We need a driverless dry floor sweeper for stations, shopping centres and exhibition halls. Our cleaning customers can't staff the night shift any more. They want a machine that sweeps by itself until morning, finds its own way to a charger and doesn't leave dust in the air. Plan on 200 a year.

It should sweep at least 800 mm wide, right up to the wall, and cover 1,800 m² an hour for 3.5 hours on a charge. Litter is grit, paper, bottle caps and flattened cups up to 30 mm high. Tenders ask for a 45 litre bin, and it has to carry 15 kg. A cleaner must be able to empty and rinse it without tools, and a site technician must be able to change the brushes with hand tools. It has to get under 450 mm benches, through 1,050 mm gates and into a parking bay that leaves it 1,150 mm of length. Keep it under 75 kg empty so two people can get it into a van. It will meet 10% ramps, 10 mm door sills, and stairs it must never drive down, even from its top speed of 1 m/s. People need a stop button that works when the software doesn't.

Build cost should stay under €6,000, and the tooling has to pay for itself on the first year's machines. We have sheet metal, welding, machining and assembly in house, and the usual suppliers around us for castings, extrusions, every sort of plastics work, rubber, springs, wire, finishing and electronics.

---

**What the night shift asks of it**

At 1,800 m²/h and 0.65 m/s the swept path must be at least 770 mm, so the 800 mm width governs. The heaviest case is 60 kg of machine with 15 kg of litter on a 10% ramp: 75 × 9.81 × 0.1 = 74 N of thrust before rolling and brush drag. The 450 mm bench decides the layout, because bin, battery and pickup can't be stacked. They have to lie one behind another inside 1,150 mm.

**Getting litter off the floor**

Suction alone is the simplest pickup. A 480 × 30 mm mouth at 20 m/s needs 0.29 m³/s. At 1.5 kPa that is about 430 W of air power, or 1.5 kWh over the shift, before anything drives. A brush roller does the lifting for 140 W at its rated torque, so air is left only the dust.

One 800 mm roller could sweep the whole width. Its arms, bearings and side plate add 63 mm at each end, so it would leave that strip unswept along every wall. Two disc brushes feed a 480 mm roller instead. Their axes stand at x ±201, and their tufts reach 265 mm. The tuft circles overlap, so no lane is left in the middle. Where they cross, the nylon tufts bend past each other.

The discs lean forward 10°, and their arms sink up to 8° more at work. The front tufts then sweep 895 mm wide. The body is about 848 mm wide, so they reach some 23 mm past it on each side. The lean also lifts the rear of each disc, which makes room for a 92 mm high castor underneath.

**A roller that leaves room for the bin**

The roller throws litter forward, up and over itself into the bin behind. It is 160 mm across. A 200 mm roller would push the bulkhead back 40 mm and cost about 600 × 300 × 40 mm, or 7 L of bin.

It lies on the floor by its own weight, on two 4 mm steel arms. They let it drop 19 mm as the tufts wear and rise 27 mm over obstacles. About 3 kg bears on the floor: 30 N × 0.5 × 0.08 m = 1.2 N·m. The 150 W motor gives 2.3 N·m at the roller through a 14 to 48 tooth belt. The motor sits almost above the arms' pivot, so its weight hardly loads the brush.

Each disc needs about 12 N × 0.4 × 0.265 m = 1.3 N·m, and its gear motor gives 2.7.

**Wheels, castors and sills**

Two hub motors on 170 mm wheels steer by their speed difference. The ramp asks 74 / 2 × 0.085 = 3.1 N·m of each. They are rated at 6, which leaves 2.9 for drag; the brushes take (15 + 10) / 2 × 0.085 = 1.1.

A single rear castor would stand where the bin is, so two 75 mm castors go in front on outriggers of 30 × 20 × 2 tube. One castor carries about 130 N. When the robot backs, that load acts 94 mm ahead of the upright leg of the castor's 76 × 4 mm bracket, the weakest section: 130 × 94 / 203 mm³ = 60 MPa. That is about a quarter of yield; blows from sills and fatigue at the weld have still to be worked out.

**Dust**

An 80 W blower draws air from the bin through a level 390 × 120 mm pleated filter with its dirty side down. The flow is estimated at 110 m³/h, still to be tested. Through the 464 × 70 mm mouth that is 0.9 m/s inward. A solenoid raps the filter when the blower stops, and the dust drops into the bin. Rubber flaps, skirts and felt close the roller chamber.

**Battery and mass**

A kilowatt-hour of lead-acid weighs about 29 kg and would put the machine near 80 kg. The lithium iron phosphate pack, 25.6 V 40 Ah, weighs 9 kg. It sits on the deck between the two brush arms, ahead of the roller tunnel, under a tray with the electronics.

**What 200 a year allows**

Every €100,000 of tooling adds €500 to each of the first 200 machines. That rules out injection moulds for the two large covers. They are vacuum-formed from ABS, with 3 mm walls, 4° of draft and routed openings. The bin is rotomoulded HDPE with 4 mm walls. Handle, cheeks, bezel and brush motor housings are injection moulded, and the odd-shaped glued blocks are printed in PA12.

The frame is laser-cut S235, mostly 2 and 3 mm. Its sheets locate each other by tenon and slot before welding, which saves fixtures. Motors, castors, bearings, brushes, filter, battery, sensors and drivers are bought.

**Stopping, with and without software**

Six range sensors watch the floor around the wheels. The front pair looks 400 mm ahead of the castors. Loaded, the wheels brake at 141 N / 75 kg = 1.9 m/s², so a stop from 1 m/s takes 0.27 m on the level. Reverse is limited to 0.3 m/s.

Two stop buttons in series break the contactor's coil circuit directly, and the wheel brakes close by spring. One sits on the rear wall, the other on the hood's left shoulder for whoever stands in front. The rear one's wires pass through contacts between cover and frame, so lifting the cover also stops the machine. Twisting a button free doesn't start it again; that takes the keypad.

**Wiring**

Drivers, blower, converter and control board each have their own fuse. All peaks together are 50 + 9.2 + 1.2 + 5 = 65.4 A, under a 70 A breaker. Power leads cross the plenum and run along the side plates, and most signal leads leave the board over the tray. Cables to the floating brush arms have slack.

**Building and servicing it**

The frame is welded and coated first. Castors and flaps follow, then the roller with its belt, the wheels, blower and filter, the brush units, the battery and tray, the hood, and last the bin and rear cover.

The rear cover snaps off two guide pins by its handle, and the bare bin slides out backward. Behind it a door with two thumb screws opens on the roller, whose brush comes off as half shells while the shaft stays in. Each disc brush is held by three screws from below.

**Check against the brief**

The longer bin, the taller battery, the stand for the nose, the front bumper and the front handhold aren't in the model that follows yet, and all five hold up its release.

- Sweeping width: met, 895 mm with the brush arms at their lowest, and past the body's sides.
- Area: not shown. 0.895 × 0.65 × 3,600 = 2,090 m²/h leaves 14% for overlapping lanes and turns, whose share must be worked out.
- Litter height: to be tested. The channel between the outriggers is 38 mm high, but under them there are only 18 mm, so the discs must bring tall litter inward.
- Bin: missed. It holds an estimated 43 L, the filter housing takes about 5 of that, and only some 17 L lie below the mouth's lip. How full it gets in use is to be tested. It must grow 50 mm longer, with cradle, side plates and rear cover redrawn round it: 600 × 300 × 50 mm adds 9 L, and 43 + 9 − 5 = 47 L. The 2 L to spare rest on estimates, so the new bin's volume must be checked before its mould is made.
- 15 kg of litter: met for balance. The centre of mass stays about 90 mm ahead of the drive axle, or 85 with the longer bin. A 10% ramp takes at most 424 × 0.1 = 42 mm of that. The strength of bin and pan isn't shown and must be calculated.
- Height, width and length: met, at 407, 933 and about 1,005 mm over guard and bristles. With the brush arms raised the length is about 1,030. The longer bin adds 50 to both, and the taller battery 17 to the height.
- Mass: met, estimated at 60 kg before the changes, which must add less than 15. Both hand slots are at the rear, so a hold for the front is still needed.
- Running time: narrowly missed. 1,024 Wh / 275 W is 3.7 h, but the robot shuts down at 10% charge, after 3.35 h. The 275 W is an estimate. The pack must grow to 45 Ah: 1,152 Wh × 0.9 / 275 W = 3.8 h. That still gives 3.5 h at 296 W, so the draw must be measured, and the pack's ageing, for which 7% is left, worked out. On the same footprint the pack is 138 × 5 / 40 = 17 mm taller, and tray, hood and lidar must rise with it.
- 10% ramp: met for drive and clearance. The rear cover's heel is 38 mm up where the ramp has risen 29, or 34 with the longer bin. To park there each spring brake must hold 3.1 N·m, which its maker has to confirm.
- 10 mm sill: missed square-on from rest. The castors need about 240 N and the tyres grip about 200. At a slant they climb one at a time for half that, but off centre: the nearer tyre must push 120 × (341 + 201) / (2 × 341) = 95 N, and grips about 100. The controller takes every sill at a slant and with a run-up, which is to be tested with the bin empty.
- Stairs: to be tested. On the level the robot brakes in 270 of the 400 mm it sees, which leaves sensors and controller 0.13 s to react; their delay must be established. Loaded and going down a 10% ramp, rated torque would need 0.56 m from 1 m/s, so downhill the controller holds it to 0.65 m/s, which takes 0.65² / (2 × 0.90) = 0.23 m.
- Stop button: met. From the front, one on the rear wall alone would be about a metre away, so a second in the same coil circuit stands some 380 mm behind the front bristles. The keypad on top also halts the robot, though through the controller.
- Emptying and rinsing without tools: met; the cover unsnaps, and the bin slides out with nothing electric in it.
- Brushes with hand tools: met for the roller, missed for the discs. The nose must be propped up for them. A stand that locks under the frame must hold it: 2 × 130 = 260 N at the castors, and more nearer the drive axle. Its height and its lock have to be worked out: tipped on its drive wheels, the robot touches the floor with its heel when the discs are only 38 × 451 / 290 = 59 mm up, or 38 × 451 / 340 = 50 with the longer bin.
- Charging by itself: contacts are in the nose; the dock has still to be drawn, and docking tested.
- Dust: to be tested.
- Cost: not costed. Formed covers, a slotted sheet frame and bought drives serve it. Quotes must settle both the €6,000 and the tooling's payback before release.

There is no contact bumper; a touch is sensed only as a step in wheel motor current. One round the front must open the coil circuit, but leave the charging contacts free to dock; its give, the speed near people and how the robot backs off again have to be worked out. Changing the belt means taking off the left wheel plate. With a dead battery the brakes stay on, and the machine must be lifted; their release needs a feed from outside.

design.py (build123d, millimetres) builds the pieces and their assembly, and ends with product, the parts list, where each made piece names the folder of its shop programs. Its other words: bodies: what moves as one, the first standing still; joins: how the copies of a body hold; joints: a tree, each at 0 in the pose drawn; after: joints that move first; holds_by: the pair that keeps a setting, or hand, or load; stops: copies that meet at the end of a range; couples: gears, screws, belts and cables; rolls: how it runs on the floor; springs: their two ends; cables: drawn only; order: each copy with the way it comes from, and how far; show: about six seconds of the product at work; comes_out: pulls right out; along: threaded on before the wire is fixed; carries: the load of its use; yearly: how many are made in a year; spec: the ratings, loads, sizes and flows of such a product; drives: what moves each axis. Part 1 of 5:

FILE: design.py
import functools
import math

from build123d import *


# ---------------------------------------------------------------- shells
SHELL = 3  # wall of the formed covers
SKIRT_Z = 30  # lower edge of the covers
DRAFT = 4
EDGE_R = 10  # top edge and front corners
REAR_R = 30  # upright rear corners
BELT_R, BELT_END_R = 18, 9
SEAM_GAP = 4
# Crowned tops: y, height on the centre line, fall at CROWN_X
CROWN_X = 460
SHOULDER_TOP = [(-360, 361, 88), (-200, 364, 84), (-70, 367, 78), (85, 372, 74), (260, 372, 70)]
DECK_TOP = [(-360, 350, 88), (-200, 371, 88), (-70, 379, 92), (85, 383, 104), (260, 376, 110)]
LEDGE_TOP = [(-100, 378, 88), (0, 381, 85), (100, 379, 79), (260, 371, 62)]
LID_TOP = [(-140, 386, 88), (20, 388, 91), (180, 381, 87), (340, 362, 44), (540, 337, 2)]
# Side walls in plan: y, half width
UPPER_Z = 320
UPPER_WALL = [(-260, 268), (-185, 304), (-70, 351), (30, 378), (133, 383), (215, 366), (306, 332), (448, 267), (540, 220)]
LOWER_WALL = [(-260, 304), (-198, 338), (-106, 381), (24, 418), (150, 422), (228, 408), (320, 373), (448, 306), (540, 252)]
# The belt line, where the upper wall steps out at 45 degrees: y, half width, height
BELT = [(-260, 277, 198), (-118, 342, 202), (30, 386, 206), (143, 390, 214), (230, 367, 236), (320, 329, 277), (420, 281, 304), (540, 221, 308)]
FRONT_Y = -186  # wall behind the pods, at UPPER_Z
REAR_Y, REAR_LEAN = 460, 7  # at UPPER_Z
NOTCH_X, NOTCH_TURN = 190, 38  # where the front wall turns toward the nose
NOSE_Y, NOSE_Z, NOSE_LEAN = -307, 360, 5.5
NOSE_FACET = [(77, -307, 360), (84, -323, 195), (114, -285, 200)]
NOSE_SIDE = [(84, -297, 360), (114, -285, 200), (132, -240, 200)]
RAMP, STEP_RAMP = 27, 22  # slopes of the deck's edges and of the rear cover's step
DECK_EDGE = [(64, -297, 361), (93, -100, 373), (257, 76, 351)]
STEP_EDGE = [(0, -44, 388), (96, -44, 384), (272, 158, 353), (375, 189, 326)]
SEAM = [(101, -59), (232, 85), (364, 132), (480, 132)]  # between hood and rear cover, in plan
SEAM_KNEE, SEAM_LEAN = (370, 314), 6  # x and z from where it leans back down the side
ARCH = [(24, 30), (-95, 131), (-215, 142)]  # lower edge over the brushes: y, z
ARCH_X = 305
CHIN = [(55, 148), (139, 216), (250, 216), (250, 168), (294, 168), (318, 138), (350, 138)]  # lower edge from the front: x, z
CHIN_Y = -177
HEEL, HEEL_Y = [(280, 38), (325, 29)], 400  # lower edge from behind: x, z; it clears a ramp of 12%
LAMP = (333, -67, 303)
LAMP_NOTCH = [(313, -70, 329), (322, -150, 318), (350, -72, 282)]
LIDAR_Y, LIDAR_Z = -226, 358  # axis, and the floor of its well
LIDAR_WELL = [(0, -282), (42, -282), (44, -215), (27, -160), (0, -160)]
WELL_Z, WELL_DRAFT, WELL_R = 320, 14, 9
WELL = [(0, 66), (48, 66), (103, 124), (40, 376), (0, 376)]  # floor of the handle well
WELL_OPENING = [(0, 228), (30, 228), (46, 262), (40, 330), (0, 330)]
PAD_Y, PAD_Z, PAD_SIZE, SEAT_SLOPE = -9, 385, (110, 38), 20
ROUTER_R = 6  # inside corners of trimmed edges


def sin(a):
    return math.sin(math.radians(a))


def cos(a):
    return math.cos(math.radians(a))


def tan(a):
    return math.tan(math.radians(a))


def both(points):
    """A closed outline from its half on +x."""
    return [*points, *[(-p[0], *p[1:]) for p in points[::-1] if p[0]]]


def facing(at, normal):
    return Plane(at, z_dir=normal)


def through(a, b, c, out):
    """The plane through three corners, facing the way of out."""
    n = (Vector(b) - Vector(a)).cross(Vector(c) - Vector(a))
    return facing(a, n if n.dot(Vector(out)) > 0 else -n)


def sloping(a, b, slope):
    """The plane through the edge a-b that falls at that slope to the right of it."""
    run = Vector(b[1] - a[1], a[0] - b[0], 0).normalized()
    return through(a, b, Vector(a) + run * cos(slope) - Vector(0, 0, sin(slope)), run * sin(slope) + Vector(0, 0, cos(slope)))


def pair(*planes):
    return [facing((s * p.origin.X, p.origin.Y, p.origin.Z), (s * p.z_dir.X, p.z_dir.Y, p.z_dir.Z)) for p in planes for s in (1, -1)]


def faceted(planes, inset=0, box=((-480, -420, -40), (480, 560, 440))):
    """What lies behind all these planes, each moved in by inset."""
    low, high = map(Vector, box)
    with BuildPart() as block:
        with Locations((low + high) / 2):
            Box(*(high - low))
        for plane in planes:
            split(bisect_by=plane.offset(-inset), keep=Keep.BOTTOM)
    return block.part


def crowned(rows, inset=0):
    """All that lies under a crowned top."""
    wires = []
    for y, z, fall in rows:
        edge = z - fall - inset * math.hypot(1, 2 * fall / CROWN_X)
        crown = Edge.make_bezier((-CROWN_X, y, edge), (0, y, 2 * (z - inset) - edge), (CROWN_X, y, edge))
        wires.append(Wire([crown, *Wire.make_polygon([(CROWN_X, y, edge), (CROWN_X, y, -60), (-CROWN_X, y, -60), (-CROWN_X, y, edge)], close=False).edges()]))
    return Solid.make_loft(wires)


def walled(rows, level, inset=0):
    """All that lies between two drafted side walls."""
    line = Edge.make_spline([Vector(x, y) for y, x in rows])
    wires = []
    for z in (-20, 420):
        out = (level - z) * tan(DRAFT) - inset / cos(DRAFT)
        points = [line @ (k / 16) + (line % (k / 16)).cross(Vector(0, 0, 1)) * out + Vector(0, 0, z) for k in range(17)]
        left, right = (Edge.make_spline([Vector(s * p.X, p.Y, z) for p in points[::s]], parameters=list(range(17))) for s in (1, -1))
        wires.append(Wire([left, Edge.make_line(left @ 1, right @ 0), right, Edge.make_line(right @ 1, left @ 0)]))
    return Solid.make_loft(wires, ruled=True)


def under_belt(inset=0):
    wires = []
    for k, (y, x, z) in enumerate(BELT):
        a, b = BELT[max(k - 1, 0)], BELT[min(k + 1, len(BELT) - 1)]
        z -= inset * math.sqrt(2 + ((b[1] + b[2] - a[1] - a[2]) / (b[0] - a[0])) ** 2)
        wires.append(Wire.make_polygon(both([(x - 24, y, z + 24), (x + 70, y, z - 70), (x + 70, y, -60)])))
    return Solid.make_loft(wires)


FRONT = facing((0, FRONT_Y, UPPER_Z), (0, -cos(DRAFT), sin(DRAFT)))
REAR = facing((0, REAR_Y, UPPER_Z), (0, cos(REAR_LEAN), sin(REAR_LEAN)))
DIAGONAL = facing((NOTCH_X, FRONT_Y, UPPER_Z), (sin(NOTCH_TURN) * cos(DRAFT), -cos(NOTCH_TURN) * cos(DRAFT), sin(DRAFT)))
NOSE = Plane((0, NOSE_Y, NOSE_Z), (1, 0, 0), (0, -cos(NOSE_LEAN), sin(NOSE_LEAN)))
LAMP_FACE = Plane(LAMP, (1, 0, 0), (0, -cos(DRAFT), sin(DRAFT)))
HOOD_END = facing((0, 200, 0), (0, 1, 0.05))  # the forming tools run on past the seam
COVER_START = facing((0, -80, 380), (0, -1, 0.05))


def top_face(part):
    return max((f for f in part.faces() if f.normal_at().Z > 0.8), key=lambda f: f.area)


def on_plane(edges, plane, inset=0):
    return [e for e in edges if all(abs(plane.to_local_coords(e @ t).Z + inset) < 0.01 for t in (0, 0.5, 1))]


def upright(edges):
    return [e for e in edges if abs((e % 0.5).Z) > 0.85]


def pocket(outline, floor, draft, radius, grow):
    """A drafted well with rounded corners, as a solid to cut with."""
    corners = [(x, y, floor) for x, y in outline[1:-1]]
    walls = [facing(a, Vector(b[1] - a[1], a[0] - b[0], 0).normalized() * cos(draft) - Vector(0, 0, sin(draft))) for a, b in zip(corners, corners[1:])]
    ends = [facing((0, y, floor), (0, way * cos(draft), -sin(draft))) for (_, y), way in ((outline[0], -1), (outline[-1], 1))]
    with BuildPart() as well:
        add(faceted([*pair(*walls), *ends, facing((0, 0, floor), (0, 0, -1))], -grow))
        fillet([e for e in well.edges() if e.bounding_box().size.Z > 5], 3 * radius + grow)
        fillet(well.faces().sort_by(Axis.Z)[0].edges(), radius + grow)
    return well.part


def lamp_notch(grow):
    a, b, c = LAMP_NOTCH
    inner = through(a, b, (a[0] + 6, a[1], a[2] - 45), (-1, 0, 0))
    floor = through(c, (b[0] + 4, b[1], b[2] - 20), (c[0] - 40, c[1], c[2] + 4), (0, 0, -1))
    with BuildPart() as notch:
        add(faceted([inner, floor, facing(LAMP, -LAMP_FACE.z_dir)], -grow, ((290, -230, 250), (400, -40, 380))))
        fillet([e for e in notch.edges() if len([p for p in (inner, floor, facing(LAMP, -LAMP_FACE.z_dir)) if on_plane([e], p, -grow)]) == 2], 6 + grow)
    return notch.part


def skirt(inset, end, radius, other):
    """The lower wall up to the belt line, between the plane of its rounded end and the other one."""
    with BuildPart() as lower:
        add(walled(LOWER_WALL, SKIRT_Z, inset))
        add(under_belt(inset), mode=Mode.INTERSECT)
        split(bisect_by=other, keep=Keep.BOTTOM)
        split(bisect_by=end.offset(30), keep=Keep.BOTTOM)
        creases = lower.edges().filter_by(lambda e: e.bounding_box().size.Y > 300 and e.center().Z > 100).sort_by(Axis.X)
        fillet([creases[0], creases[-1]], BELT_R - inset)
        split(bisect_by=end.offset(-inset), keep=Keep.BOTTOM)
        fillet([e for e in on_plane(lower.edges(), end, inset) if e.bounding_box().size.X < 100], radius - inset)
    return lower.part


@functools.cache
def shoulders(inset=0):
    """The hood's main body with its nose."""
    with BuildPart() as plan:
        add(faceted([FRONT], inset))
        add(faceted([*pair(DIAGONAL), facing((0, -285, 0), (0, -1, 0))], inset, ((-NOTCH_X - 60, -420, -40), (NOTCH_X + 60, -150, 440))))
        add(faceted([NOSE, *pair(through(*NOSE_FACET, (1, -1, 0)), through(*NOSE_SIDE, (1, 0, 0)))], inset, ((-300, -420, -40), (300, -170, 440))))
        split(bisect_by=Plane.XY.offset(SKIRT_Z + 90))
        split(bisect_by=Plane.XY.offset(385), keep=Keep.BOTTOM)
        fillet([e for e in upright(plan.edges()) if on_plane([e], FRONT, inset) and abs(e.center().X) < 250], 25 + inset)
    with BuildPart() as upper:
        add(walled(UPPER_WALL, UPPER_Z, inset))
        add(faceted([], 0, ((-200, -400, -20), (200, -200, 420))))
        add(plan.part, mode=Mode.INTERSECT)
        add(crowned(SHOULDER_TOP, inset), mode=Mode.INTERSECT)
        split(bisect_by=HOOD_END, keep=Keep.BOTTOM)
        corners = [e for e in upright(upper.edges()) if e.center().Y < -235]
        roots = [e for e in corners if any(on_plane([e], p, inset) for p in pair(DIAGONAL))]
        fillet(roots, 6 + inset)
        fillet([e for e in upright(upper.edges()) if e.center().Y < -280 or on_plane([e], FRONT, inset) and abs(e.center().X) > 280], EDGE_R + 2 - inset)
        fillet([e for e in top_face(upper.part).edges() if not on_plane([e], HOOD_END)], EDGE_R - inset)
    return upper.part


@functools.cache
def hood_form(inset=0):
    ramps, well = [pair(sloping(*DECK_EDGE[k:k + 2], RAMP)) for k in (0, 1)], pocket(LIDAR_WELL, LIDAR_Z, 90 - RAMP, 6, inset)
    with BuildPart() as deck:
        add(faceted(ramps[0], inset, ((-300, -310, 353), (300, 100, 440))))
        add(faceted(ramps[1], inset, ((-330, -190, 325), (330, 190, 440))))
        add(crowned(DECK_TOP, inset), mode=Mode.INTERSECT)
        split(bisect_by=HOOD_END, keep=Keep.BOTTOM)
        fillet([e for e in top_face(deck.part).edges() if any(on_plane([e], p, inset) for p in ramps[0] + ramps[1])], 2 * EDGE_R - inset)
        add(well, mode=Mode.SUBTRACT)
        fillet(deck.edges(Select.NEW), EDGE_R - inset)
        split(bisect_by=facing((0, DECK_EDGE[0][1] + 5, 0), (0, 1, 0)))
    with BuildPart() as form:
        add(shoulders(inset))
        notches = [lamp_notch(inset), lamp_notch(inset).mirror(Plane.YZ)]
        add(notches, mode=Mode.SUBTRACT)
        fillet([e for e in form.edges(Select.NEW) if abs(e.center().X) > 280 and e.length > 0.01], 8 - inset)
        add(well, mode=Mode.SUBTRACT)
        add(deck.part)
        add(skirt(inset, FRONT, BELT_END_R, HOOD_END))
    return form.part


@functools.cache
def cover_form(inset=0):
    with BuildPart() as upper:
        add(walled(UPPER_WALL, UPPER_Z, inset))
        add(crowned(LID_TOP, inset), mode=Mode.INTERSECT)
        split(bisect_by=COVER_START, keep=Keep.BOTTOM)
        split(bisect_by=REAR.offset(-inset), keep=Keep.BOTTOM)
        fillet(upright(on_plane(upper.edges(), REAR, inset)), REAR_R - inset)
        fillet([e for e in top_face(upper.part).edges() if not on_plane([e], COVER_START)], EDGE_R + 2 - inset)
    with BuildPart() as ledge:
        add(faceted([], 0, ((-420, -95, 300), (420, 240, 430))))
        add(crowned(LEDGE_TOP, inset), mode=Mode.SUBTRACT)
        add(faceted([sloping(*STEP_EDGE[:2], STEP_RAMP), *pair(sloping(*STEP_EDGE[1:3], STEP_RAMP))], inset), mode=Mode.SUBTRACT)
        add(faceted(pair(sloping(*STEP_EDGE[2:], STEP_RAMP)), inset, ((-480, 100, -40), (480, 560, 440))), mode=Mode.SUBTRACT)
    with BuildPart() as seat:
        for rise in (0, 5):
            with BuildSketch(Plane((0, PAD_Y, PAD_Z + rise - inset))):
                SlotOverall(*[size + 2 + 2 * (rise / tan(SEAT_SLOPE) + inset * tan(SEAT_SLOPE / 2)) for size in PAD_SIZE])
        loft(ruled=True)
    with BuildPart() as form:
        add(upper.part)
        add(pocket(WELL, WELL_Z, WELL_DRAFT, WELL_R, inset), mode=Mode.SUBTRACT)
        fillet(top_face(form.part).inner_wires()[0].edges(), WELL_R - inset)
        add([ledge.part, seat.part], mode=Mode.SUBTRACT)
        add(skirt(inset, REAR, BELT_R - 2, COVER_START) - faceted([], 0, ((-120, 50, 290), (120, 420, 400))))
    return form.part


def rounded(points, radius=0):
    with BuildSketch() as shape:
        Polygon(*points, align=None)
        if radius:
            fillet(shape.vertices(), radius)
    return shape.sketch


def behind(places, depth):
    """The places of nuts or studs on the far face of what these screws go through."""
    return [place * Location((0, 0, -depth), (180, 0, 0)) for place in places]


def along(at, way, across=None):
    """The place of a screw or shaft at a point, its +z pointing that way."""
    return Plane(origin=at, x_dir=across, z_dir=way).location


def bore(places, diameter, depth, start=0):
    """Plain holes that go in against +z of each place, as solids to cut with."""
    return [place * Pos(0, 0, start) * Cylinder(diameter / 2, depth + start, align=TOP, mode=Mode.PRIVATE) for place in places]


TOP, BOTTOM = (Align.CENTER, Align.CENTER, Align.MAX), (Align.CENTER, Align.CENTER, Align.MIN)
SIDES = (1, -1)
UP, DOWN, BACK, AHEAD = (0, 0, 1), (0, 0, -1), (0, 1, 0), (0, -1, 0)
CLEAR = {3: 3.4, 4: 4.5, 5: 5.5, 6: 6.6}  # clearance holes
CLINCH = {3: 4.2, 4: 5.4, 5: 6.4, 6: 8.7}  # holes for self-clinching nuts

# Nose fittings, on the nose's plane: y runs up it from the top edge
BEZEL = [(50, -34), (73, -146), (47, -179)]
BEZEL_PANEL = [(33, -66), (46, -140), (35, -155)]
BEZEL_RIM, BEZEL_LAP, BEZEL_PROUD, BEZEL_DEPTH, BEZEL_WALL = 8, 4, 2.5, 26, 2
BEZEL_R = 1.2  # inside corners of its walls; the outside ones have one wall more
BROW_Y, BROW = -24, (148, 30)
WINDOW, WINDOW_T = (135, 17), 2
CAMERA, CAMERA_BACK, CAMERA_SEAT, CAMERA_EARS = (90, 24, 24), 5, 10, 55
CONTACT, CONTACT_Y, CONTACT_SEAT, CONTACT_THREAD = (30, 8, 12), (-84, -120), -15, 7
CONTACT_SLEEVE, TERMINAL_T, SPRING_WASHER_T = 7, 0.8, 1  # the screw clamps terminal, sleeve and contact metal to metal
LENS = [(137, -104), (124, -220), (90, -250), (113, -212), (128, -114)]
LENS_LED, LENS_T, LED_HOLE = (123, -180), 1.5, 6
LENS_TAPE, PAD_TAPE = 0.2, 0.1  # adhesive films
LAMP_THREAD, STOP_THREAD = 16, 16
LIDAR_SCREWS = [(-20, -260), (20, -260), (0, -184)]
LIDAR_PASS = 24
POST_X, POST_W = 274, 44  # the steel post behind each cheek
CHEEK_SCREWS = [FRONT.origin + Vector(POST_X + x, (z - UPPER_Z) * tan(DRAFT), z - UPPER_Z) for x in (-13, 13) for z in (214, 262)]
FOOT_SCREWS = [(x * s, y) for x, y in ((22, 88), (20, 354)) for s in SIDES]
HANDLE_GATE, GATE_POCKET = (17.5, 128.2), 6.5  # the vestige of the gate under the handle's foot lies free in a hole of the well's floor
PAD_TAIL = (-40, PAD_Y)
FRONT_STOP_AT = (240, -130)  # the second stop button, on the hood's left shoulder: within reach from the front, and under the lidar's window
STOP_Z, REAR_SENSOR_X, REAR_SENSOR_Z = 305, 150, 130  # the stop button stands as high as the rear wall allows; two ultrasonic sensors watch astern
STOP, *REAR_SENSORS = (Plane(REAR.origin + Vector(x, (UPPER_Z - z) * tan(REAR_LEAN), z - UPPER_Z), (1, 0, 0), REAR.z_dir) for x, z in ((0, STOP_Z), *[(s * REAR_SENSOR_X, REAR_SENSOR_Z) for s in SIDES]))


def mirrored(point, side):
    return Vector(side * point.X, point.Y, point.Z)


def seam_outline(shift):
    """All that lies behind the seam, when that is moved back by shift."""
    with BuildSketch() as rear:
        Polygon(*both([*SEAM, (SEAM[-1][0], 600)]), align=None)
        offset(amount=-shift, kind=Kind.INTERSECTION)
        fillet([v for v in rear.vertices() if abs(v.X) < 400], 2 * ROUTER_R - shift)
    return rear.sketch


def seam_side(shift):
    """The seam down the side: y, z."""
    y, z = SEAM[-1][1] + shift, SEAM_KNEE[1]
    return [(y, z + 30), (y, z), (y + (z - 15) * tan(SEAM_LEAN), 15)]


def behind_seam(shift):
    side = seam_side(shift)
    with BuildPart() as rear:
        extrude(seam_outline(shift), 420, dir=UP)
        for s in SIDES:
            extrude(Plane.YZ.offset(s * SEAM_KNEE[0]) * rounded([*side[1:], (side[0][0] - 10, side[-1][1]), (side[0][0] - 10, side[1][1])]), 150, dir=(s, 0, 0), mode=Mode.SUBTRACT)
    return rear.part


def window_outline():
    return Pos(0, NOSE_Z) * bezel_outline(BEZEL_LAP, 2)


def arch_outline():
    (rear, low), _, (front, high) = ARCH
    with BuildSketch() as arch:
        Polygon((rear + 20, low - 15), *ARCH[1:], (front - 20, high), (front - 20, low - 15), align=None)
        fillet(arch.vertices().sort_by_distance((*ARCH[1], 0))[0], 4 * ROUTER_R)
    return arch.sketch


def chin_outline():
    with BuildSketch() as chin:
        Polygon(*both([*CHIN, (CHIN[-1][0], 0)]), align=None)
        fillet([v for v in chin.vertices() if abs(v.X) < CHIN[-1][0]], 2 * ROUTER_R)
    return chin.sketch


def bezel_outline(inset, corner):
    with BuildSketch() as outline:
        Polygon(*both([(BEZEL[0][0] - 2, BROW_Y), *BEZEL[1:]]), align=None)
        if inset:
            offset(amount=-inset, kind=Kind.INTERSECTION)
        fillet(outline.vertices().filter_by(lambda v: v.Y < -100), 16 - inset)
        with Locations((0, BROW_Y)):
            SlotOverall(BROW[0] - 2 * inset, BROW[1] - 2 * inset)
        fillet(outline.vertices().filter_by(lambda v: -45 < v.Y < -30 and abs(v.X) < BEZEL[0][0] + 4), corner)
    return outline.sketch


def make_hood():
    with BuildPart() as hood:
        add(hood_form())
        add(hood_form(SHELL), mode=Mode.SUBTRACT)
        split(bisect_by=Plane.XY.offset(SKIRT_Z))
        add(behind_seam(-SEAM_GAP / 2), mode=Mode.SUBTRACT)
        for side in SIDES:
            extrude(Plane.YZ.offset(side * ARCH_X) * arch_outline(), 160, dir=(side, 0, 0), mode=Mode.SUBTRACT)
        extrude(Plane.XZ.offset(-CHIN_Y) * chin_outline(), 200, dir=AHEAD, mode=Mode.SUBTRACT)
        extrude(Plane.XZ.offset(-NOSE_Y - SHELL - 1) * window_outline(), 40, dir=AHEAD, mode=Mode.SUBTRACT)
        for places, diameter in hood_holes():
            add(bore(places, diameter, 8, 4), mode=Mode.SUBTRACT)
    return hood.part


@functools.cache
def shoulder_seat(at):
    """Square to the hood's shoulder at that place in plan."""
    point, normal = shoulders().find_intersection_points(Axis((*at, 400), DOWN))[0]
    return Plane(point, Vector(BACK).cross(normal), normal)


def lens_seat():
    return shoulder_seat(LENS_LED)


def lens_place(side, rise=0):
    """On the hood's shoulder, over the LED."""
    seat = lens_seat().offset(rise)
    return along(mirrored(seat.origin, side), mirrored(seat.z_dir, side), mirrored(seat.x_dir, side))


def hood_holes():
    return [([Pos(x, y, LIDAR_Z) for x, y in LIDAR_SCREWS], CLEAR[4]), ([Pos(0, LIDAR_Y, LIDAR_Z)], LIDAR_PASS),
            ([Pos(s * LIDAR_HOLES / 2, LIDAR_Y, LIDAR_Z) for s in SIDES], 8),
            ([along(mirrored(p, s), FRONT.z_dir) for p in CHEEK_SCREWS for s in SIDES], CHEEK_BOSS + 0.5),
            ([along(mirrored(LAMP_FACE.origin, s), LAMP_FACE.z_dir) for s in SIDES], LAMP_THREAD + 0.25),
            ([lens_place(s) for s in SIDES], LED_HOLE), ([FRONT_STOP.location], STOP_THREAD + 0.25)]


def cover_holes():
    return [([Pos(x, y, WELL_Z) for x, y in FOOT_SCREWS], CLEAR[5]), ([Pos(*HANDLE_GATE, WELL_Z)], GATE_POCKET), ([Pos(*PAD_TAIL, PAD_Z)], 10),
            ([seat.location for seat in (STOP, *REAR_SENSORS)], STOP_THREAD + 0.25)]


def well_outline():
    return rounded(both(WELL_OPENING[1:-1]), 14)


def heel_outline():
    with BuildSketch() as heel:
        Polygon(*both([*HEEL, (HEEL[-1][0], 0)]), align=None)
        fillet(heel.vertices().group_by(Axis.Y)[-1], 4 * ROUTER_R)
    return heel.sketch


def make_rear_cover():
    with BuildPart() as cover:
        add(cover_form())
        add(cover_form(SHELL), mode=Mode.SUBTRACT)
        split(bisect_by=Plane.XY.offset(SKIRT_Z))
        add(behind_seam(SEAM_GAP / 2), mode=Mode.INTERSECT)
        extrude(Plane.XY.offset(WELL_Z) * well_outline(), 5, both=True, mode=Mode.SUBTRACT)
        extrude(Plane.XZ.offset(-HEEL_Y) * heel_outline(), 120, dir=BACK, mode=Mode.SUBTRACT)
        for places, diameter in cover_holes():
            add(bore(places, diameter, 8, 4), mode=Mode.SUBTRACT)
    return cover.part


# ---------------------------------------------------------------- handle
HANDLE_TOP = [(36, 383), (125, 382), (205, 374), (290, 360), (400, 336)]  # y, z
HANDLE_PLAN = [(76, 40), (19, 122), (19, 290), (70, 350), (70, 396)]
GRIP = [(135, 365), (205, 358), (290, 344), (336, 334)]  # underside of the grip
HANDLE_RIBS = [(129.5, 2.8), (165, 2), (200, 2), (235, 2), (270, 2), (338.5, 2.8)]  # y and thickness at the root
HANDLE_R = SHELL / 2  # inside corners of its walls, ribs and bosses
HANDLE_GAP = 0.5  # to the walls of its well
MOULD_DRAFT, RIB_DRAFT = 1, 0.6
SHUT_OFF = 4  # lean of the edges along which steel shuts on steel
INSERT_L = 8


def insert_hole(size, deep):
    """The seat of a heat-set insert, cored on to the wall."""
    r = (size + 1) / 2
    return turned([(0, 0), (r, 0), (r, INSERT_L), (r - deep * tan(RIB_DRAFT), deep), (0, deep)])


def handle_form(inset=0):
    with BuildPart() as form:
        with BuildSketch(Plane.YZ.offset(-90)):
            with BuildLine():
                top = Spline(*[(y, z - inset) for y, z in HANDLE_TOP])
                Polyline(top @ 1, (HANDLE_TOP[-1][0], WELL_Z), (HANDLE_TOP[0][0], WELL_Z), top @ 0)
            make_face()
        extrude(amount=180, dir=(1, 0, 0))
        with BuildSketch(Plane.XY.offset(WELL_Z)):
            add(rounded(both(HANDLE_PLAN), 8))
            if inset:
                offset(amount=-inset)
        extrude(amount=80, taper=MOULD_DRAFT, mode=Mode.INTERSECT)
        if not inset:
            fillet(top_face(form.part).edges(), HANDLE_R + SHELL)
    return form.part


def grip_opening():
    """The room under the grip, seen from the side."""
    (front, high), (rear, _), floor = GRIP[0], GRIP[-1], WELL_Z - 30
    return rounded([(front - (high - floor) * tan(SHUT_OFF), floor), *GRIP, (rear + 1, floor)], 10)


def handle_room():
    return pocket(WELL, WELL_Z - HANDLE_GAP, WELL_DRAFT, WELL_R, -HANDLE_GAP)


def make_handle():
    with BuildPart() as webs:
        for y, root in HANDLE_RIBS:
            high = min(HANDLE_TOP, key=lambda p: abs(p[0] - y))[1]
            extrude(Plane.YZ * rounded([(y + s * (root / 2 - (high - z) * tan(RIB_DRAFT)), z) for s, z in ((1, WELL_Z), (1, 400), (-1, 400), (-1, WELL_Z))]), 80, both=True)
        with Locations(*[(*p, WELL_Z) for p in FOOT_SCREWS]):
            Cone(5.5, 5.5 + 80 * tan(RIB_DRAFT), 80, align=BOTTOM)
    with BuildPart() as hollow:
        add(handle_form(SHELL))
        add(webs.part, mode=Mode.SUBTRACT)
        ceilings = hollow.faces().filter_by(lambda f: f.normal_at().Z > 0.8)
        ribs = hollow.faces().filter_by(GeomType.PLANE).filter_by(lambda f: any(abs(f.center().Y - y) < root for y, root in HANDLE_RIBS))
        fillet((ceilings + ribs).edges().filter_by(lambda e: e.center().Z > WELL_Z + 1), HANDLE_R)
    with BuildPart() as handle:
        add(handle_form())
        add(hollow.part, mode=Mode.SUBTRACT)
        extrude(Plane.YZ * grip_opening(), 90, both=True, mode=Mode.SUBTRACT)
        add(handle_room(), mode=Mode.INTERSECT)
        add([Pos(*p, WELL_Z) * insert_hole(5, deep) for p, deep in zip(FOOT_SCREWS, (60, 60, 23, 23))], mode=Mode.SUBTRACT)
    return handle.part


def make_keypad():
    with BuildPart() as pad:
        with BuildSketch():
            SlotOverall(*PAD_SIZE)
        extrude(amount=3)
        chamfer(pad.edges().group_by(Axis.Z)[-1], 0.6)
        with Locations((0, 0, 3)), GridLocations(20, 15, 4, 2):
            Cone(5, 3.5, 1, align=BOTTOM)
        with Locations((PAD_TAIL[0], 0, 0)):
            Box(8, 3, 8, align=TOP)  # plug of its tail
    return pad.part


# ---------------------------------------------------------------- nose
def bezel_recess(grow):
    with BuildPart() as recess:
        with BuildSketch(Plane.XY.offset(BEZEL_PROUD + 0.01)) as mouth:
            Polygon(*both([(BEZEL[0][0] + 1, BEZEL[0][1] - 5), *BEZEL[1:]]), align=None)
            offset(amount=grow - BEZEL_RIM + 1, kind=Kind.INTERSECTION)
            fillet(mouth.vertices(), 8 + grow)
        with BuildSketch(Plane.XY.offset(-BEZEL_DEPTH - grow)) as panel:
            Polygon(*both(BEZEL_PANEL), align=None)
            offset(amount=grow + 0.01, kind=Kind.INTERSECTION)
            fillet(panel.vertices(), 5 + grow)
        loft(ruled=True)
        fillet(recess.faces().sort_by(Axis.Z)[0].edges(), BEZEL_R + grow)
    return recess.part


def pedestal(inset=0):
    """What the charging contacts stand on."""
    with BuildPart() as block:
        with BuildSketch(Plane((0, sum(CONTACT_Y) / 2, -BEZEL_DEPTH - BEZEL_WALL))):
            RectangleRounded(CONTACT[0] + 10 - 2 * inset, CONTACT_Y[0] - CONTACT_Y[1] + 22 - 2 * inset, 5 - inset)
        extrude(amount=BEZEL_DEPTH + BEZEL_WALL + CONTACT_SEAT + (-BEZEL_PROUD if inset else 0.6), taper=3)
        fillet(top_face(block.part).edges(), BEZEL_R + BEZEL_WALL - inset)
    return block.part


def make_bezel():
    with BuildPart() as bezel:
        add(bezel_recess(BEZEL_WALL))
        split(bisect_by=Plane.XY.offset(1), keep=Keep.BOTTOM)
        extrude(bezel_outline(0, 5), BEZEL_PROUD, dir=UP)
        with BuildSketch(Plane((0, BROW_Y, 0))):
            SlotOverall(BROW[0] - 2 * BEZEL_LAP - 2, BROW[1] - 2 * BEZEL_LAP - 2)
        extrude(amount=-BEZEL_WALL)
        chamfer(bezel.faces().sort_by(Axis.Z)[-1].outer_wire().edges(), 1)
        add(bezel_recess(0), mode=Mode.SUBTRACT)
        add(pedestal())
        add(pedestal(BEZEL_WALL), mode=Mode.SUBTRACT)
        for z, radius in ((0, BEZEL_R), (BEZEL_PROUD, BEZEL_R + BEZEL_WALL), (-BEZEL_DEPTH, BEZEL_R), (-BEZEL_DEPTH - BEZEL_WALL, BEZEL_R + BEZEL_WALL)):  # the recess's mouth and the pedestal's foot
            level = bezel.faces().filter_by(Plane.XY).filter_by_position(Axis.Z, z - 0.1, z + 0.1).sort_by(SortBy.AREA)[-1]
            fillet(level.inner_wires().sort_by(Axis.Y)[0].edges(), radius)
        with Locations(*[(0, y, CONTACT_SEAT) for y in CONTACT_Y]):
            Box(CONTACT[0] + 0.8, CONTACT[1] + 0.6, CONTACT[2], align=BOTTOM, mode=Mode.SUBTRACT)
            Cylinder(CONTACT_SLEEVE / 2 + 0.1, 10, mode=Mode.SUBTRACT)
        with BuildSketch(Plane((0, BROW_Y, BEZEL_PROUD))):
            SlotOverall(WINDOW[0] + 0.4, WINDOW[1] + 0.4)
        extrude(amount=-WINDOW_T, mode=Mode.SUBTRACT)
        with Locations(*[(s * CAMERA_EARS, BROW_Y, -CAMERA_SEAT) for s in SIDES]):
            Cone(3, 3.2, CAMERA_SEAT - 1, align=BOTTOM)
            Cylinder(1.15, CAMERA_SEAT - 1, align=BOTTOM, mode=Mode.SUBTRACT)
        with Locations((0, BROW_Y, 0)):
            Box(CAMERA[0] - 6, 13, 12, mode=Mode.SUBTRACT)
    return bezel.part


def make_brow_window():
    with BuildPart() as window:
        with BuildSketch():
            SlotOverall(*WINDOW)
        extrude(amount=WINDOW_T)
    return window.part


def make_charging_contact():
    with BuildPart() as contact:
        Box(*CONTACT, align=BOTTOM)
        add(tapped([along((0, 0, 0), DOWN)], 4, CONTACT_THREAD), mode=Mode.SUBTRACT)
    return contact.part


def make_contact_sleeve():
    return ring(4.3, CONTACT_SLEEVE, -BEZEL_PROUD, 0)


def make_ring_terminal():
    with BuildPart() as terminal:
        with BuildSketch():
            Circle(4.75)
            Rectangle(13, 4, align=(Align.MIN, Align.CENTER))
            Circle(2.15, mode=Mode.SUBTRACT)
        extrude(amount=TERMINAL_T)
        with Locations((10, 0, 2.6)):
            Cylinder(2.4, 6, rotation=(0, 90, 0))  # crimp barrel
    return terminal.part


def make_spring_washer():
    return ring(4.3, 9, 0, SPRING_WASHER_T)


def make_camera():
    with BuildPart() as camera:
        with BuildSketch():
            RectangleRounded(*CAMERA[:2], 8)
        extrude(amount=-CAMERA[2])
        with BuildSketch(Plane.XY.offset(CAMERA_BACK - CAMERA_SEAT)):
            SlotCenterToCenter(2 * CAMERA_EARS, 12)
            with GridLocations(2 * CAMERA_EARS, 0, 2, 1):
                Circle(1.7, mode=Mode.SUBTRACT)
        extrude(amount=-2)
        with GridLocations(25, 0, 3, 1):
            Cylinder(4.5, 2, mode=Mode.SUBTRACT)
    return camera.part


def make_status_lens():
    with BuildPart() as lens:
        extrude(rounded([(x - LENS_LED[0], y - LENS_LED[1]) for x, y in LENS], 0.8), LENS_T, dir=UP)
    return lens.part


def make_lamp():
    with BuildPart() as lamp:
        with BuildSketch(Plane.XZ):
            Polygon((0, -22), (6, -22), (6, -14), (LAMP_THREAD / 2, -14), (LAMP_THREAD / 2, 0), (11, 0), (11, 3), (9.5, 5), (7.5, 5), (7, 4), (0, 5.5), align=None)
        revolve()
    return lamp.part


def make_ring_nut():
    with BuildPart() as nut:
        with BuildSketch():
            RegularPolygon(9.5, 6, major_radius=False)
            Circle(LAMP_THREAD / 2, mode=Mode.SUBTRACT)
        extrude(amount=-4)
    return nut.part


# ---------------------------------------------------------------- lidar and its guard, from the floor of their well
LIDAR_D, LIDAR_H, LIDAR_HOLES = 66, 30, 40
GUARD_T, GUARD_LIP = 3, 14
GUARD_FEET = [(30, -266), (13, -176)]
GUARD_WIRE, GUARD_H, GUARD_R, GUARD_LEAN = 6, 42.5, 16, 5
GUARD_PLAN = [(35, -276), (37, -220), (19, -166)]


def folded(points, t, radii=()):
    """Section of a bent sheet: one face runs through points, and the metal lies to the right of it."""
    ways = [(Vector(b) - Vector(a)).normalized() for a, b in zip(points, points[1:])]
    pairs = list(zip([ways[0], *ways], [*ways, ways[-1]]))
    other = [Vector(p) + (a + b).cross(Vector(UP)) * (t / (1 + a.dot(b))) for p, (a, b) in zip(points, pairs)]
    with BuildSketch() as section:
        Polygon(*points, *[(p.X, p.Y) for p in other[::-1]], align=None)
        for k, r in zip(range(1, len(points) - 1), [*radii, *[t] * len(points)]):
            left = pairs[k][0].cross(pairs[k][1]).Z > 0
            fillet(section.vertices().sort_by_distance(Vector(points[k]))[0], r if left else r + t)
            fillet(section.vertices().sort_by_distance(other[k])[0], r + t if left else r)
    return section.sketch


def make_guard_base():
    (_, front), _, (_, rear) = GUARD_PLAN
    with BuildPart() as base:
        extrude(Plane.YZ * folded([(rear, GUARD_LIP), (rear, 0), (front, 0), (front, GUARD_LIP)], GUARD_T), 45, both=True)
        with BuildSketch():
            (a, _), middle, (b, _) = GUARD_PLAN
            Polygon(*both([(a, front - 1), (a, front + 8), middle, (b, rear - 12), (b, rear + 1)]), align=None)
        extrude(amount=20, both=True, mode=Mode.INTERSECT)
        add(bore([Pos(x, y) for x, y in LIDAR_SCREWS], CLEAR[4], 1, 3), mode=Mode.SUBTRACT)
        add(bore([Pos(0, LIDAR_Y)], LIDAR_PASS, 1, 3), mode=Mode.SUBTRACT)
        add(bore([Pos(s * LIDAR_HOLES / 2, LIDAR_Y) for s in SIDES], CLEAR[3], 1, 3), mode=Mode.SUBTRACT)
    return base.part


def guard_path():
    span = math.dist(*GUARD_FEET)
    return [(0, 0), (GUARD_H * tan(GUARD_LEAN), GUARD_H), (span - GUARD_H * tan(GUARD_LEAN), GUARD_H), (span, 0)]


def make_guard_hoop():
    with BuildPart() as hoop:
        with BuildLine(Plane.XZ) as path:
            FilletPolyline(*guard_path(), radius=GUARD_R)
        with BuildSketch(Plane(path.line @ 0, z_dir=path.line % 0)):
            Circle(GUARD_WIRE / 2)
        sweep()
    return hoop.part


def make_lidar():
    with BuildPart() as lidar:
        with BuildSketch(Plane.XZ):
            r = LIDAR_D / 2
            Polygon((0, -4), (7, -4), (7, 0), (r, 0), (r, 11), (r - 2, 12), (r - 2, LIDAR_H - 2), (r - 4, LIDAR_H), (0, LIDAR_H), align=None)
        revolve()
        with GridLocations(LIDAR_HOLES, 0, 2, 1):
            Cylinder(1.5, 12, mode=Mode.SUBTRACT)
    return lidar.part


# ---------------------------------------------------------------- cheeks, the left one
CHEEK_WALL, CHEEK_IN = 2.5, 252
CHEEK_HEEL, CHEEK_KNEE, CHEEK_PEAK = (332, -201, 142), (329, -198, 196), (308, -190, 293)
CHEEK_TOE, CHEEK_CHIN, CHEEK_TIP = (274, -362, 163), (269, -372, 214), (266, -377, 238)
WING = [(-188, 296), (-116, 207), (-116, 204), (-205, 203), (-205, 296)]  # the flap that lies on the hood's side: y, z
WING_TIP = (345, -118, 204)
CHEEK_BOSS, CHEEK_INSERT, CHEEK_BACK, CHEEK_BACK_Z, CHEEK_GAP = 11, 6, 4.8, 190, 0.3  # the bosses bear on the frame, and let the hood grow with heat
CHEEK_R, CHEEK_RIB_R = 1.3, 0.8  # inside corners of its walls and of its ribs
CHEEK_RIBS, CHEEK_RIB = (202, 226, 250), (70, 2.4)  # heights; length and root thickness: they tie the flank to the screws


def cheek_planes():
    inward = Vector(-50, 0, 0)  # each is drafted toward the side
    tip = through(CHEEK_TIP, Vector(CHEEK_TIP) + inward + Vector(0, -1.5, 0), CHEEK_TOE, AHEAD)
    top = through(CHEEK_PEAK, Vector(CHEEK_PEAK) + inward + Vector(0, 0, 3), CHEEK_TIP, UP)
    under = through(CHEEK_HEEL, Vector(CHEEK_HEEL) + inward + Vector(0, 0, -1.5), CHEEK_TOE, DOWN)
    return tip, top, under, [through(CHEEK_KNEE, a, b, (1, 0, 0)) for a, b in ((CHEEK_HEEL, CHEEK_CHIN), (CHEEK_PEAK, CHEEK_CHIN), (CHEEK_PEAK, WING_TIP))]


def cheek_form(inset=0):
    tip, top, under, flanks = cheek_planes()
    with BuildPart() as form:
        add(faceted([tip, top, under], inset, ((200, -420, 100), (400, -80, 360))))
        fillet([e for e in on_plane(form.edges(), tip, inset) if abs((e % 0.5).X) > 0.7], 14 - inset)
        split(bisect_by=flanks[0].offset(-inset), keep=Keep.BOTTOM)
        split(bisect_by=flanks[1].offset(-inset), keep=Keep.BOTTOM)
        fillet(on_plane(on_plane(form.edges(), flanks[0], inset), flanks[1], inset), 30 - inset)
        fillet(on_plane(on_plane(form.edges(), top, inset), flanks[1], inset), 6 - inset)
        split(bisect_by=flanks[2].offset(-inset), keep=Keep.BOTTOM)
    return form.part


def cheek_opening():
    """The cheek is open below for the rising disc."""
    toe = facing((CHEEK_IN, CHEEK_TOE[1] + 20, 0), (tan(SHUT_OFF), -1, 0))
    return faceted([toe, facing((0, 0, CHEEK_BACK_Z), UP), *[p.offset(-CHEEK_WALL) for p in cheek_planes()[-1]]])


def make_cheek_left():
    flanks = cheek_planes()[-1]
    hollow, seats = cheek_form(CHEEK_WALL), [along(p, -FRONT.z_dir) for p in CHEEK_SCREWS]
    with BuildPart() as wing:
        add(cheek_form())
        add(hollow, mode=Mode.SUBTRACT)
        extrude(Plane.YZ.offset(296) * rounded(WING), 80, dir=(1, 0, 0), mode=Mode.INTERSECT)
        split(bisect_by=FRONT.offset(1), keep=Keep.BOTTOM)
        add([walled(UPPER_WALL, UPPER_Z, -0.5), skirt(-0.5, FRONT, BELT_END_R, HOOD_END)], mode=Mode.SUBTRACT)
    with BuildPart() as ribs:
        length, root = CHEEK_RIB
        for z in CHEEK_RIBS:
            seat = Plane(FRONT.origin + Vector(CHEEK_KNEE[0], (z - UPPER_Z) * tan(DRAFT), z - UPPER_Z), (1, 0, 0), FRONT.z_dir)
            faces = [facing(seat.from_local_coords((0, s * root / 2, 0)), seat.y_dir * s - seat.x_dir * tan(RIB_DRAFT)) for s in SIDES]
            edge = through(*[seat.from_local_coords(p) for p in ((CHEEK_IN - CHEEK_KNEE[0], 0, 0), (CHEEK_IN - CHEEK_KNEE[0], 1, 0), (-20, 0, length))], (-1, 0, 0))
            add(faceted([*faces, edge, facing(FRONT.offset(2).origin, -FRONT.z_dir)]))
        add(cheek_form(1), mode=Mode.INTERSECT)
    with BuildPart() as room:
        add(hollow)
        back = facing(FRONT.offset(CHEEK_BACK).origin + Vector(CHEEK_IN, 0, 0), Vector(tan(RIB_DRAFT), 0, 0) - FRONT.z_dir)
        split(bisect_by=back, keep=Keep.BOTTOM)
        fillet(on_plane(room.edges(), back), CHEEK_R)
    with BuildPart() as cheek:
        add(cheek_form())
        split(bisect_by=FRONT.offset(CHEEK_GAP))
        split(bisect_by=Plane.YZ.offset(CHEEK_IN))
        add([room.part, cheek_opening()], mode=Mode.SUBTRACT)
        add(ribs.part)
        fillet(cheek.edges(Select.NEW).filter_by(lambda e: e.length > length / 2), CHEEK_RIB_R)
        add(wing.part)
        fillet(on_plane(on_plane(cheek.edges(), FRONT, -CHEEK_GAP), flanks[2], CHEEK_WALL), CHEEK_R)
        add(bore(seats, CHEEK_BOSS, CHEEK_GAP, SHELL))
        add(bore(seats, 6, CHEEK_BACK + 2, SHELL), mode=Mode.SUBTRACT)
    return cheek.part


def make_cheek_right():
    return mirror(make_cheek_left(), Plane.YZ)


# ---------------------------------------------------------------- disc brushes, each about its own axis from the plane of the tips
BRUSH_X, BRUSH_Y = 201, -246
# At BRUSH_TILT the front tufts just touch. Weight and spring, worth 12 N at the floor, lower the arm by BRUSH_DROP more, as the rest screw is set:
# the tufts then lie on the floor to 69 degrees either side of ahead, and sweep 895 wide. They are drawn unbent
BRUSH_TILT, BRUSH_DROP = 10, 8
TIP_R, TUFT_D, TUFTS = 265, 4, 56
TUFT_ROOT, TUFT_MID = (100, 52), (190, 19)
BRUSH_Z = TIP_R * sin(BRUSH_TILT) + TUFT_D / 2
DISC_Z = 66  # top of the disc's floor
DISC = [(0, DISC_Z), (48, DISC_Z), (54, 91), (68, 91), (71, 84), (115, 73), (123, 36)]
DISC_RIM_Z = 47
PILOT_D, HUB_PCD = 40, 70
WEB_T = 6
ARM_Z, ARM_T, ARM_HALF = 121, 3, 33
POD_FOOT, POD_WALL, POD_LAP, POD_STEP = 95, 2.5, 8, 2.55
POD_R = 20
POD_FRONT = [(0, -70, 100), (0, -67, 270)]
POD_INNER = [(-52, 0, 100), (-46, 0, 270)]
POD_OUTER = [(46, 0, 100), (43, 0, 270)]  # drafted
POD_REAR = [(0, 52, 100), (0, 28, 272)]
POD_TOP = [(-40, -64, 262), (42, -64, 252), (-40, 22, 278)]
POD_SEAM, POD_BEVEL = [(-50, -58, 160), (35, -62, 204), (-50, 24, 166)], (1.4, 4)  # the cap's rim is bevelled in to the shell
POD_SLIT, POD_SLIT_AT = (3, 52), (25, -48)  # up from the foot, in the outer front corner
POD_SCREWS, POD_POST = [(-18, -48), (18, -48)], 120


def brush_frame(side):
    return Location((side * BRUSH_X, BRUSH_Y, BRUSH_Z), (BRUSH_TILT, 0, 0))


def leaning(a, b, out):
    return through(a, b, Vector(a) + Vector(out).cross(Vector(UP)), out)


def pod_form(inset, floor):
    sides = [leaning(*POD_FRONT, AHEAD), leaning(*POD_INNER, (-1, 0, 0)), leaning(*POD_OUTER, (1, 0, 0)), leaning(*POD_REAR, BACK)]
    with BuildPart() as form:
        add(faceted([*sides, through(*POD_TOP, UP)], inset, ((-90, -90, floor), (90, 90, 320))))
        fillet(upright(form.edges()), POD_R - inset)
        fillet(top_face(form.part).edges(), 7 - inset)
    return form.part


def make_pod_shell_left():
    with BuildPart() as shell:
        add(pod_form(POD_STEP, POD_FOOT))
        add(pod_form(POD_STEP + POD_WALL, POD_FOOT - 1), mode=Mode.SUBTRACT)
        split(bisect_by=through(*POD_SEAM, UP).offset(POD_LAP), keep=Keep.BOTTOM)
        way_out = rounded(both([(ARM_HALF + 3, POD_FOOT - 10), (ARM_HALF + 1.5, ARM_Z + 20)]), 4)  # for arm and cable
        extrude(Plane.XZ.offset(-28) * way_out, 44, dir=BACK, mode=Mode.SUBTRACT)
        wide, high = POD_SLIT
        slit = rounded(both([(wide / 2 + high * tan(MOULD_DRAFT), -1), (wide / 2, high)]), 1)
        extrude(Pos(*POD_SLIT_AT, POD_FOOT) * (Plane.XZ * slit), 30, dir=AHEAD, mode=Mode.SUBTRACT)
    return shell.part


def make_pod_cap_left():
    seats, seam, (deep, high) = [Pos(*p, ARM_Z + ARM_T + POD_POST) for p in POD_SCREWS], through(*POD_SEAM, UP), POD_BEVEL
    with BuildPart() as bosses:
        with Locations(*seats):
            Cone(4.5, 4.5 + 30 * tan(RIB_DRAFT), 30, align=BOTTOM)
        add(pod_form(1, POD_FOOT), mode=Mode.INTERSECT)
    with BuildPart() as cap:
        add(pod_form(0, POD_FOOT))
        split(bisect_by=seam.offset(high))
        loft([section(pod_form(inset, POD_FOOT), seam.offset(rise), mode=Mode.PRIVATE) for inset, rise in ((deep, 0), (0, high))], ruled=True)
        add(pod_form(POD_WALL, POD_FOOT), mode=Mode.SUBTRACT)
        add(bosses.part)
        add([seat * insert_hole(4, cored) for seat, cored in zip(seats, (15, 11))], mode=Mode.SUBTRACT)
    return cap.part


def make_pod_shell_right():
    return mirror(make_pod_shell_left(), Plane.YZ)


def make_pod_cap_right():
    return mirror(make_pod_cap_left(), Plane.YZ)


def hub_screws(z):
    return [along((HUB_PCD / 2 * cos(a), HUB_PCD / 2 * sin(a), z), DOWN) for a in (60, 180, 300)]


def disc_section():
    return folded(DISC, SHELL, (3, 3, 2, 3, 4))


def make_disc():
    with BuildPart() as disc:
        revolve(Plane.XZ * disc_section(), Axis.Z)
        split(bisect_by=Plane.XY.offset(DISC_RIM_Z))
        add(bore([Pos(0, 0, DISC_Z)], PILOT_D + 0.4, 10), mode=Mode.SUBTRACT)
        add(bore(hub_screws(DISC_Z - 10), CLEAR[6], 10), mode=Mode.SUBTRACT)
    return disc.part


def make_side_brush():
    top = DISC_Z - SHELL
    with BuildPart() as tuft:
        with BuildLine(Plane.XZ) as line:
            ThreePointArc(TUFT_ROOT, TUFT_MID, (TIP_R, 0))
        with BuildSketch(Plane(line.line @ 0, z_dir=line.line % 0)):
            Circle(TUFT_D / 2)
        sweep()
    with BuildPart() as brush:
        with BuildSketch(Plane.XZ):  # the base that the tufts are cast in
            r = PILOT_D / 2 + 0.1
            Polygon((r, top), (r, top - WEB_T), (88, top - WEB_T), (92, 48), (107, 46), (112, 56), (112, top), align=None)
        revolve()
        add(bore(hub_screws(top - WEB_T), CLEAR[6], WEB_T), mode=Mode.SUBTRACT)
        with PolarLocations(0, TUFTS, 90 / TUFTS):
            add(tuft.part)
    return brush.part


# ---------------------------------------------------------------- welded frame
THIN, SHEET, PLATE, THICK = 1.5, 2, 3, 4
EDGE_BREAK = 0.3  # of cut edges that a hand meets
FRAME_X, TUNNEL_X = 300, 251  # inside the side plates and the tunnel's end plates
TENON, TENON_PLAY = 30, 0.25  # the sheets locate each other by tenon and slot before they are welded
PAN_Z, PAN_END, PAN_LIP, PAN_RAMP = 21, 468, 20, 15  # the hopper is drawn out backward, up the ramp of the lip
PAN_RISE = 3.5  # the heel clears a ramp of 12%

BULKHEAD_Y, KNEE_Z, INCLINE, INCLINE_L = 221, 140, 30, 192
SLOPE = Plane((0, BULKHEAD_Y, KNEE_Z), (-1, 0, 0), (0, cos(INCLINE), sin(INCLINE)))  # the bulkhead's face to the hopper; y runs up it
PAN = Plane((0, BULKHEAD_Y, PAN_Z), (1, 0, 0), (0, -sin(PAN_RISE), cos(PAN_RISE)))
MOUTH, MOUTH_AT = (464, 70), 53
DOOR_WAY, DOOR, DOOR_Z, DOOR_SCREW_X = (464, 84), (556, 97), 89, 268  # behind the hopper: roller shells, skirts and flaps are changed through it
# The filter lies level over the hopper with its dirty side down, in a housing that reaches in through the hopper's mouth
FILTER, FILTER_FLANGE, FILTER_Y, FILTER_Z = (390, 120, 35), (430, 136, 3), 294, 222
FILTER_SCREWS = [(s * 206, FILTER_Y + k * 35) for s in SIDES for k in SIDES]
DUCT_X, DUCT_END, DUCT_Z, AIRWAY, AIRWAY_AT = 218, 368, 273, (410, 48), 124
BAFFLE, BAFFLE_Y, BAFFLE_DIP = (430, 42), 182, 20
ROOF_Y, ROOF_Z, ROOF_R, ROOF_AT = 30, 38, 100, 95
PLENUM_Y, PLENUM_Z = 60, 303
DECK_Z, DECK_FRONT, DECK_REAR, DECK_LIP = 168, -186, -45, (135, 5, 183)
TUBE, TUBE_WALL, TUBE_Z = (30, 20), 2, 38
CROSS_TUBE = (ROOF_Y - SHEET - TUBE[1] / 2, TUBE_Z + TUBE[0] / 2)
DECK_TUBE = (-129, DECK_Z - PLATE - TUBE[1] / 2)
GUSSET_X, GUSSET_L, GUSSET_TENON_Y = (POST_W - PLATE) / 2, 110, -135
POST_SCREWS = [(POST_X, y) for y in (-100, -62)]
CRADLE_TENON_Z, END_TENON_Z, ROOF_TENON, PLENUM_TENON_Z, DECK_TENON_Y = 60, 100, -50, 200, -80
CASTOR_Y, CASTOR_H, CASTOR_HOLES, CASTOR_LEG = -160, 92, 48, -92  # under the highest place of the brush
CASTOR_BRACKET = (76, 33)  # width, and reach either way from the swivel
WING_Y, WING_SCREW = 27, (385, 90)
ROLLER, ROLLER_PIVOT, ROLLER_STOP, ROLLER_FLOAT = Vector(127, 80), Vector(22, 135), Vector(72, 148), 14  # y, z
BELT_CENTRES, BELT_ANGLE = 170.35, 133
ROLLER_MOTOR = ROLLER + Vector(cos(BELT_ANGLE), sin(BELT_ANGLE)) * BELT_CENTRES
STOP_D, STOP_L, STOP_ACCESS, MOTOR_ACCESS = 18, 11, 20, 64
ROLLER_WEAR = 11  # the roller lies on the floor by its own weight, and sinks so many degrees (19 mm) as its tufts wear
ARCH_R, FLOAT_SLOT = 62, 24  # the slot lets the shaft's square through
WHEEL = (205, 85)
WHEEL_CABLE, WHEEL_CABLE_WAY = 8, Vector(cos(60), sin(60))  # it is tied down in a slot of the wheel plate
TIE_HOLES = [Vector(WHEEL) + WHEEL_CABLE_WAY * r + WHEEL_CABLE_WAY.cross(Vector(UP)) * s * 13 for r in (55, 90) for s in SIDES]
HAND_SLOT, HAND_SLOT_AT = (90, 34), (338, 222)
LEDGE, LEDGE_Z = (396, 420), 150  # the rear cover rests on it
WHEEL_PLATE_STUDS = [(50, 45), (50, 135), (145, 170), (322, 45), (322, 170)]
BELT_GUARD_SCREWS = [(82, 42), (112, 42)]
FLAP_SCREWS, FRONT_FLAP_Z, REAR_FLAP_Z = [(k - 2.5) * 92 for k in range(6)], 75, 35
SKIRT_Y = 122
SKIRT_SCREWS = [(SKIRT_Y + s * 66, 35) for s in SIDES]
APRON_SCREWS, APRON_ACCESS = [(s * BRUSH_X, y) for s in SIDES for y in (-74, -12)], 9  # they go in from below, through the outriggers
BRUSH_PIVOT = (155, 140)  # in the brush's own frame
PIVOT = (brush_frame(1) * Pos(0, *BRUSH_PIVOT)).position
SPRING_Y, BUFFER_Y = -76, -56
LUG_X = ARM_HALF + 1.75
LUGS = [s * BRUSH_X + k * (LUG_X + THICK / 2) for s in SIDES for k in SIDES]
RISER_Y = -169
BRACKET_SCREWS = [(s * 50, -195) for s in SIDES]
TRAY_SCREWS = [(s * 146, y) for s in SIDES for y in (-150, -50)]
DECK_HOLES = [Pos(*p, DECK_Z) for p in [*BRACKET_SCREWS, *TRAY_SCREWS, *[(s * BRUSH_X, SPRING_Y) for s in SIDES]]]
BUFFER_PLACES = [Pos(s * BRUSH_X, BUFFER_Y, DECK_Z) for s in SIDES]
BLOWER, BLOWER_EARS, BLOWER_INLET = (-185, 242), [(50, 50), (50, -50), (-50, -50)], 70
# Bought units with two ears: length, width, height, the ears' pitch and thickness, screw
DRIVER, COMPUTER, CONVERTER, SPEAKER = (76, 62, 28, 88, 3, 4), (100, 100, 38, 112, 3, 4), (60, 56, 22, 72, 3, 4), (56, 56, 22, 68, 3, 4)
CONTACTOR, FUSE_BOX, BREAKER = (42, 42, 50, 54, 3, 4), (80, 44, 30, 92, 3, 4), (48, 40, 30, 60, 3, 4)
DROP_SENSOR, COVER_CONTACTS, COVER_TARGET = (24, 16, 12, 32, 2, 3), (36, 16, 10, 44, 2, 3), (43, 23, 6.5, 60, 2, 3)
SHAKER, BRAKE_SWITCH, HOOD_SOCKET = (30, 26, 40, 42, 3, 4), (26, 22, 20, 38, 3, 4), (40, 16, 14, 52, 3, 4)
DRIVER_Y, DRIVER_Z = (113, 218), 225
DRIVER_PLACES = [along((s * (FRAME_X + PLATE), y, DRIVER_Z), (s, 0, 0), (0, s, 0)) for s, y in ((1, DRIVER_Y[0]), (1, DRIVER_Y[1]), (-1, DRIVER_Y[1]))]
CONTACTOR_PLACE, HOOD_SOCKET_PLACE = (along((x, PLENUM_Y, z), AHEAD, (1, 0, 0)) for x, z in ((55, 255), (-85, 275)))
FUSE_BOX_PLACE, BRAKE_SWITCH_PLACE, FUSE_WAYS = Location((-178, 92, PLENUM_Z), 180), Location((228, 92, PLENUM_Z), -90), 10
GUIDES = [(s * 100, 84) for s in SIDES]
BREAKER_PLACE, CONTACTS_PLACE = Pos(170, 92, PLENUM_Z), Pos(0, 112, PLENUM_Z)
BLOWER_PLACE = along((BLOWER[0], PLENUM_Y, BLOWER[1]), AHEAD, (1, 0, 0))


def ears(unit, *places):
    """Where the screws of a bought unit sit."""
    return [place * Pos(s * unit[3] / 2, 0, unit[4]) for place in places for s in SIDES]


def on_slope(up, out=0):
    point = SLOPE.from_local_coords((0, up, out))
    return point.Y, point.Z


def holes(places, diameter):
    """Round holes in the sketch at hand."""
    with BuildSketch() as rounds:
        with Locations(*places):
            Circle(diameter / 2)
    return rounds.sketch


def mortise(length, thickness, turn=0):
    """The slot that takes a tenon."""
    with BuildSketch() as slot:
        Rectangle(length + TENON_PLAY, thickness + TENON_PLAY, rotation=turn)
    return slot.sketch


def looking(at, wall, way):
    """The place of a drop sensor on a wall that faces one way; it looks along that wall."""
    return along(at, wall, Vector(wall).cross(Vector(way)))


SHAKER_PLACE, SHAKER_GAP = along((-15, PLENUM_Y, 245), AHEAD, (1, 0, 0)), 6  # the solenoid has 10 of stroke: it strikes with 4 to spare
# Six drop sensors watch a ring of spots round all four wheels: from under the chin 400 ahead of the castors, ahead of and outside the drive wheels, and behind them.
NOSE_DROP, NOSE_DROP_TURN, NOSE_DROP_DIP = Vector(46, -270, 200), 35, 31
NOSE_WAY, NOSE_WALL = Vector(sin(NOSE_DROP_TURN), -cos(NOSE_DROP_TURN)), Vector(cos(NOSE_DROP_TURN), sin(NOSE_DROP_TURN))
FRONT_DROPS = [looking(*[mirrored(v, s) for v in (NOSE_DROP, NOSE_WALL, NOSE_WAY - Vector(UP) * tan(NOSE_DROP_DIP))]) for s in SIDES]
SIDE_DROPS = [looking((s * 345, WING_Y + PLATE, 88), BACK, (s * sin(40), 0, -cos(40))) for s in SIDES]
REAR_DROPS = [looking((s * (FRAME_X + PLATE), 368, 75), (s, 0, 0), (0, sin(30), -cos(30))) for s in SIDES]
DROP_PLACES = [*FRONT_DROPS, *SIDE_DROPS, *REAR_DROPS]
# Three more of them: one a side looks out under the arch, over the tufts, at what the cheek would meet in a turn; the third sees that the hopper is in.
FLANK_BEND, FLANK_FOOT, FLANK_ARM, FLANK_H, FLANK_TURN, FLANK_DIP = Vector(FRAME_X + PLATE, -58, 142), 24, 48, 42, 40, 20
FLANK_WAY, FLANK_WALL = Vector(cos(FLANK_TURN), -sin(FLANK_TURN)), Vector(sin(FLANK_TURN), cos(FLANK_TURN))
FLANK_PLACES = [looking(*[mirrored(v, s) for v in (FLANK_BEND + FLANK_WAY * (FLANK_ARM - 12) + FLANK_WALL * PLATE, FLANK_WALL, FLANK_WAY - Vector(UP) * tan(FLANK_DIP))]) for s in SIDES]
HOPPER_SENSOR_PLACE = looking((TUNNEL_X + PLATE, 100, 272), (1, 0, 0), BACK)


def float_arc(point, start, end):
    """The way that a point takes about the roller arms' pivot."""
    run = point - ROLLER_PIVOT
    return Edge.make_three_point_arc(*[ROLLER_PIVOT + run.rotate(Axis.Z, a) for a in (start, (start + end) / 2, end)])
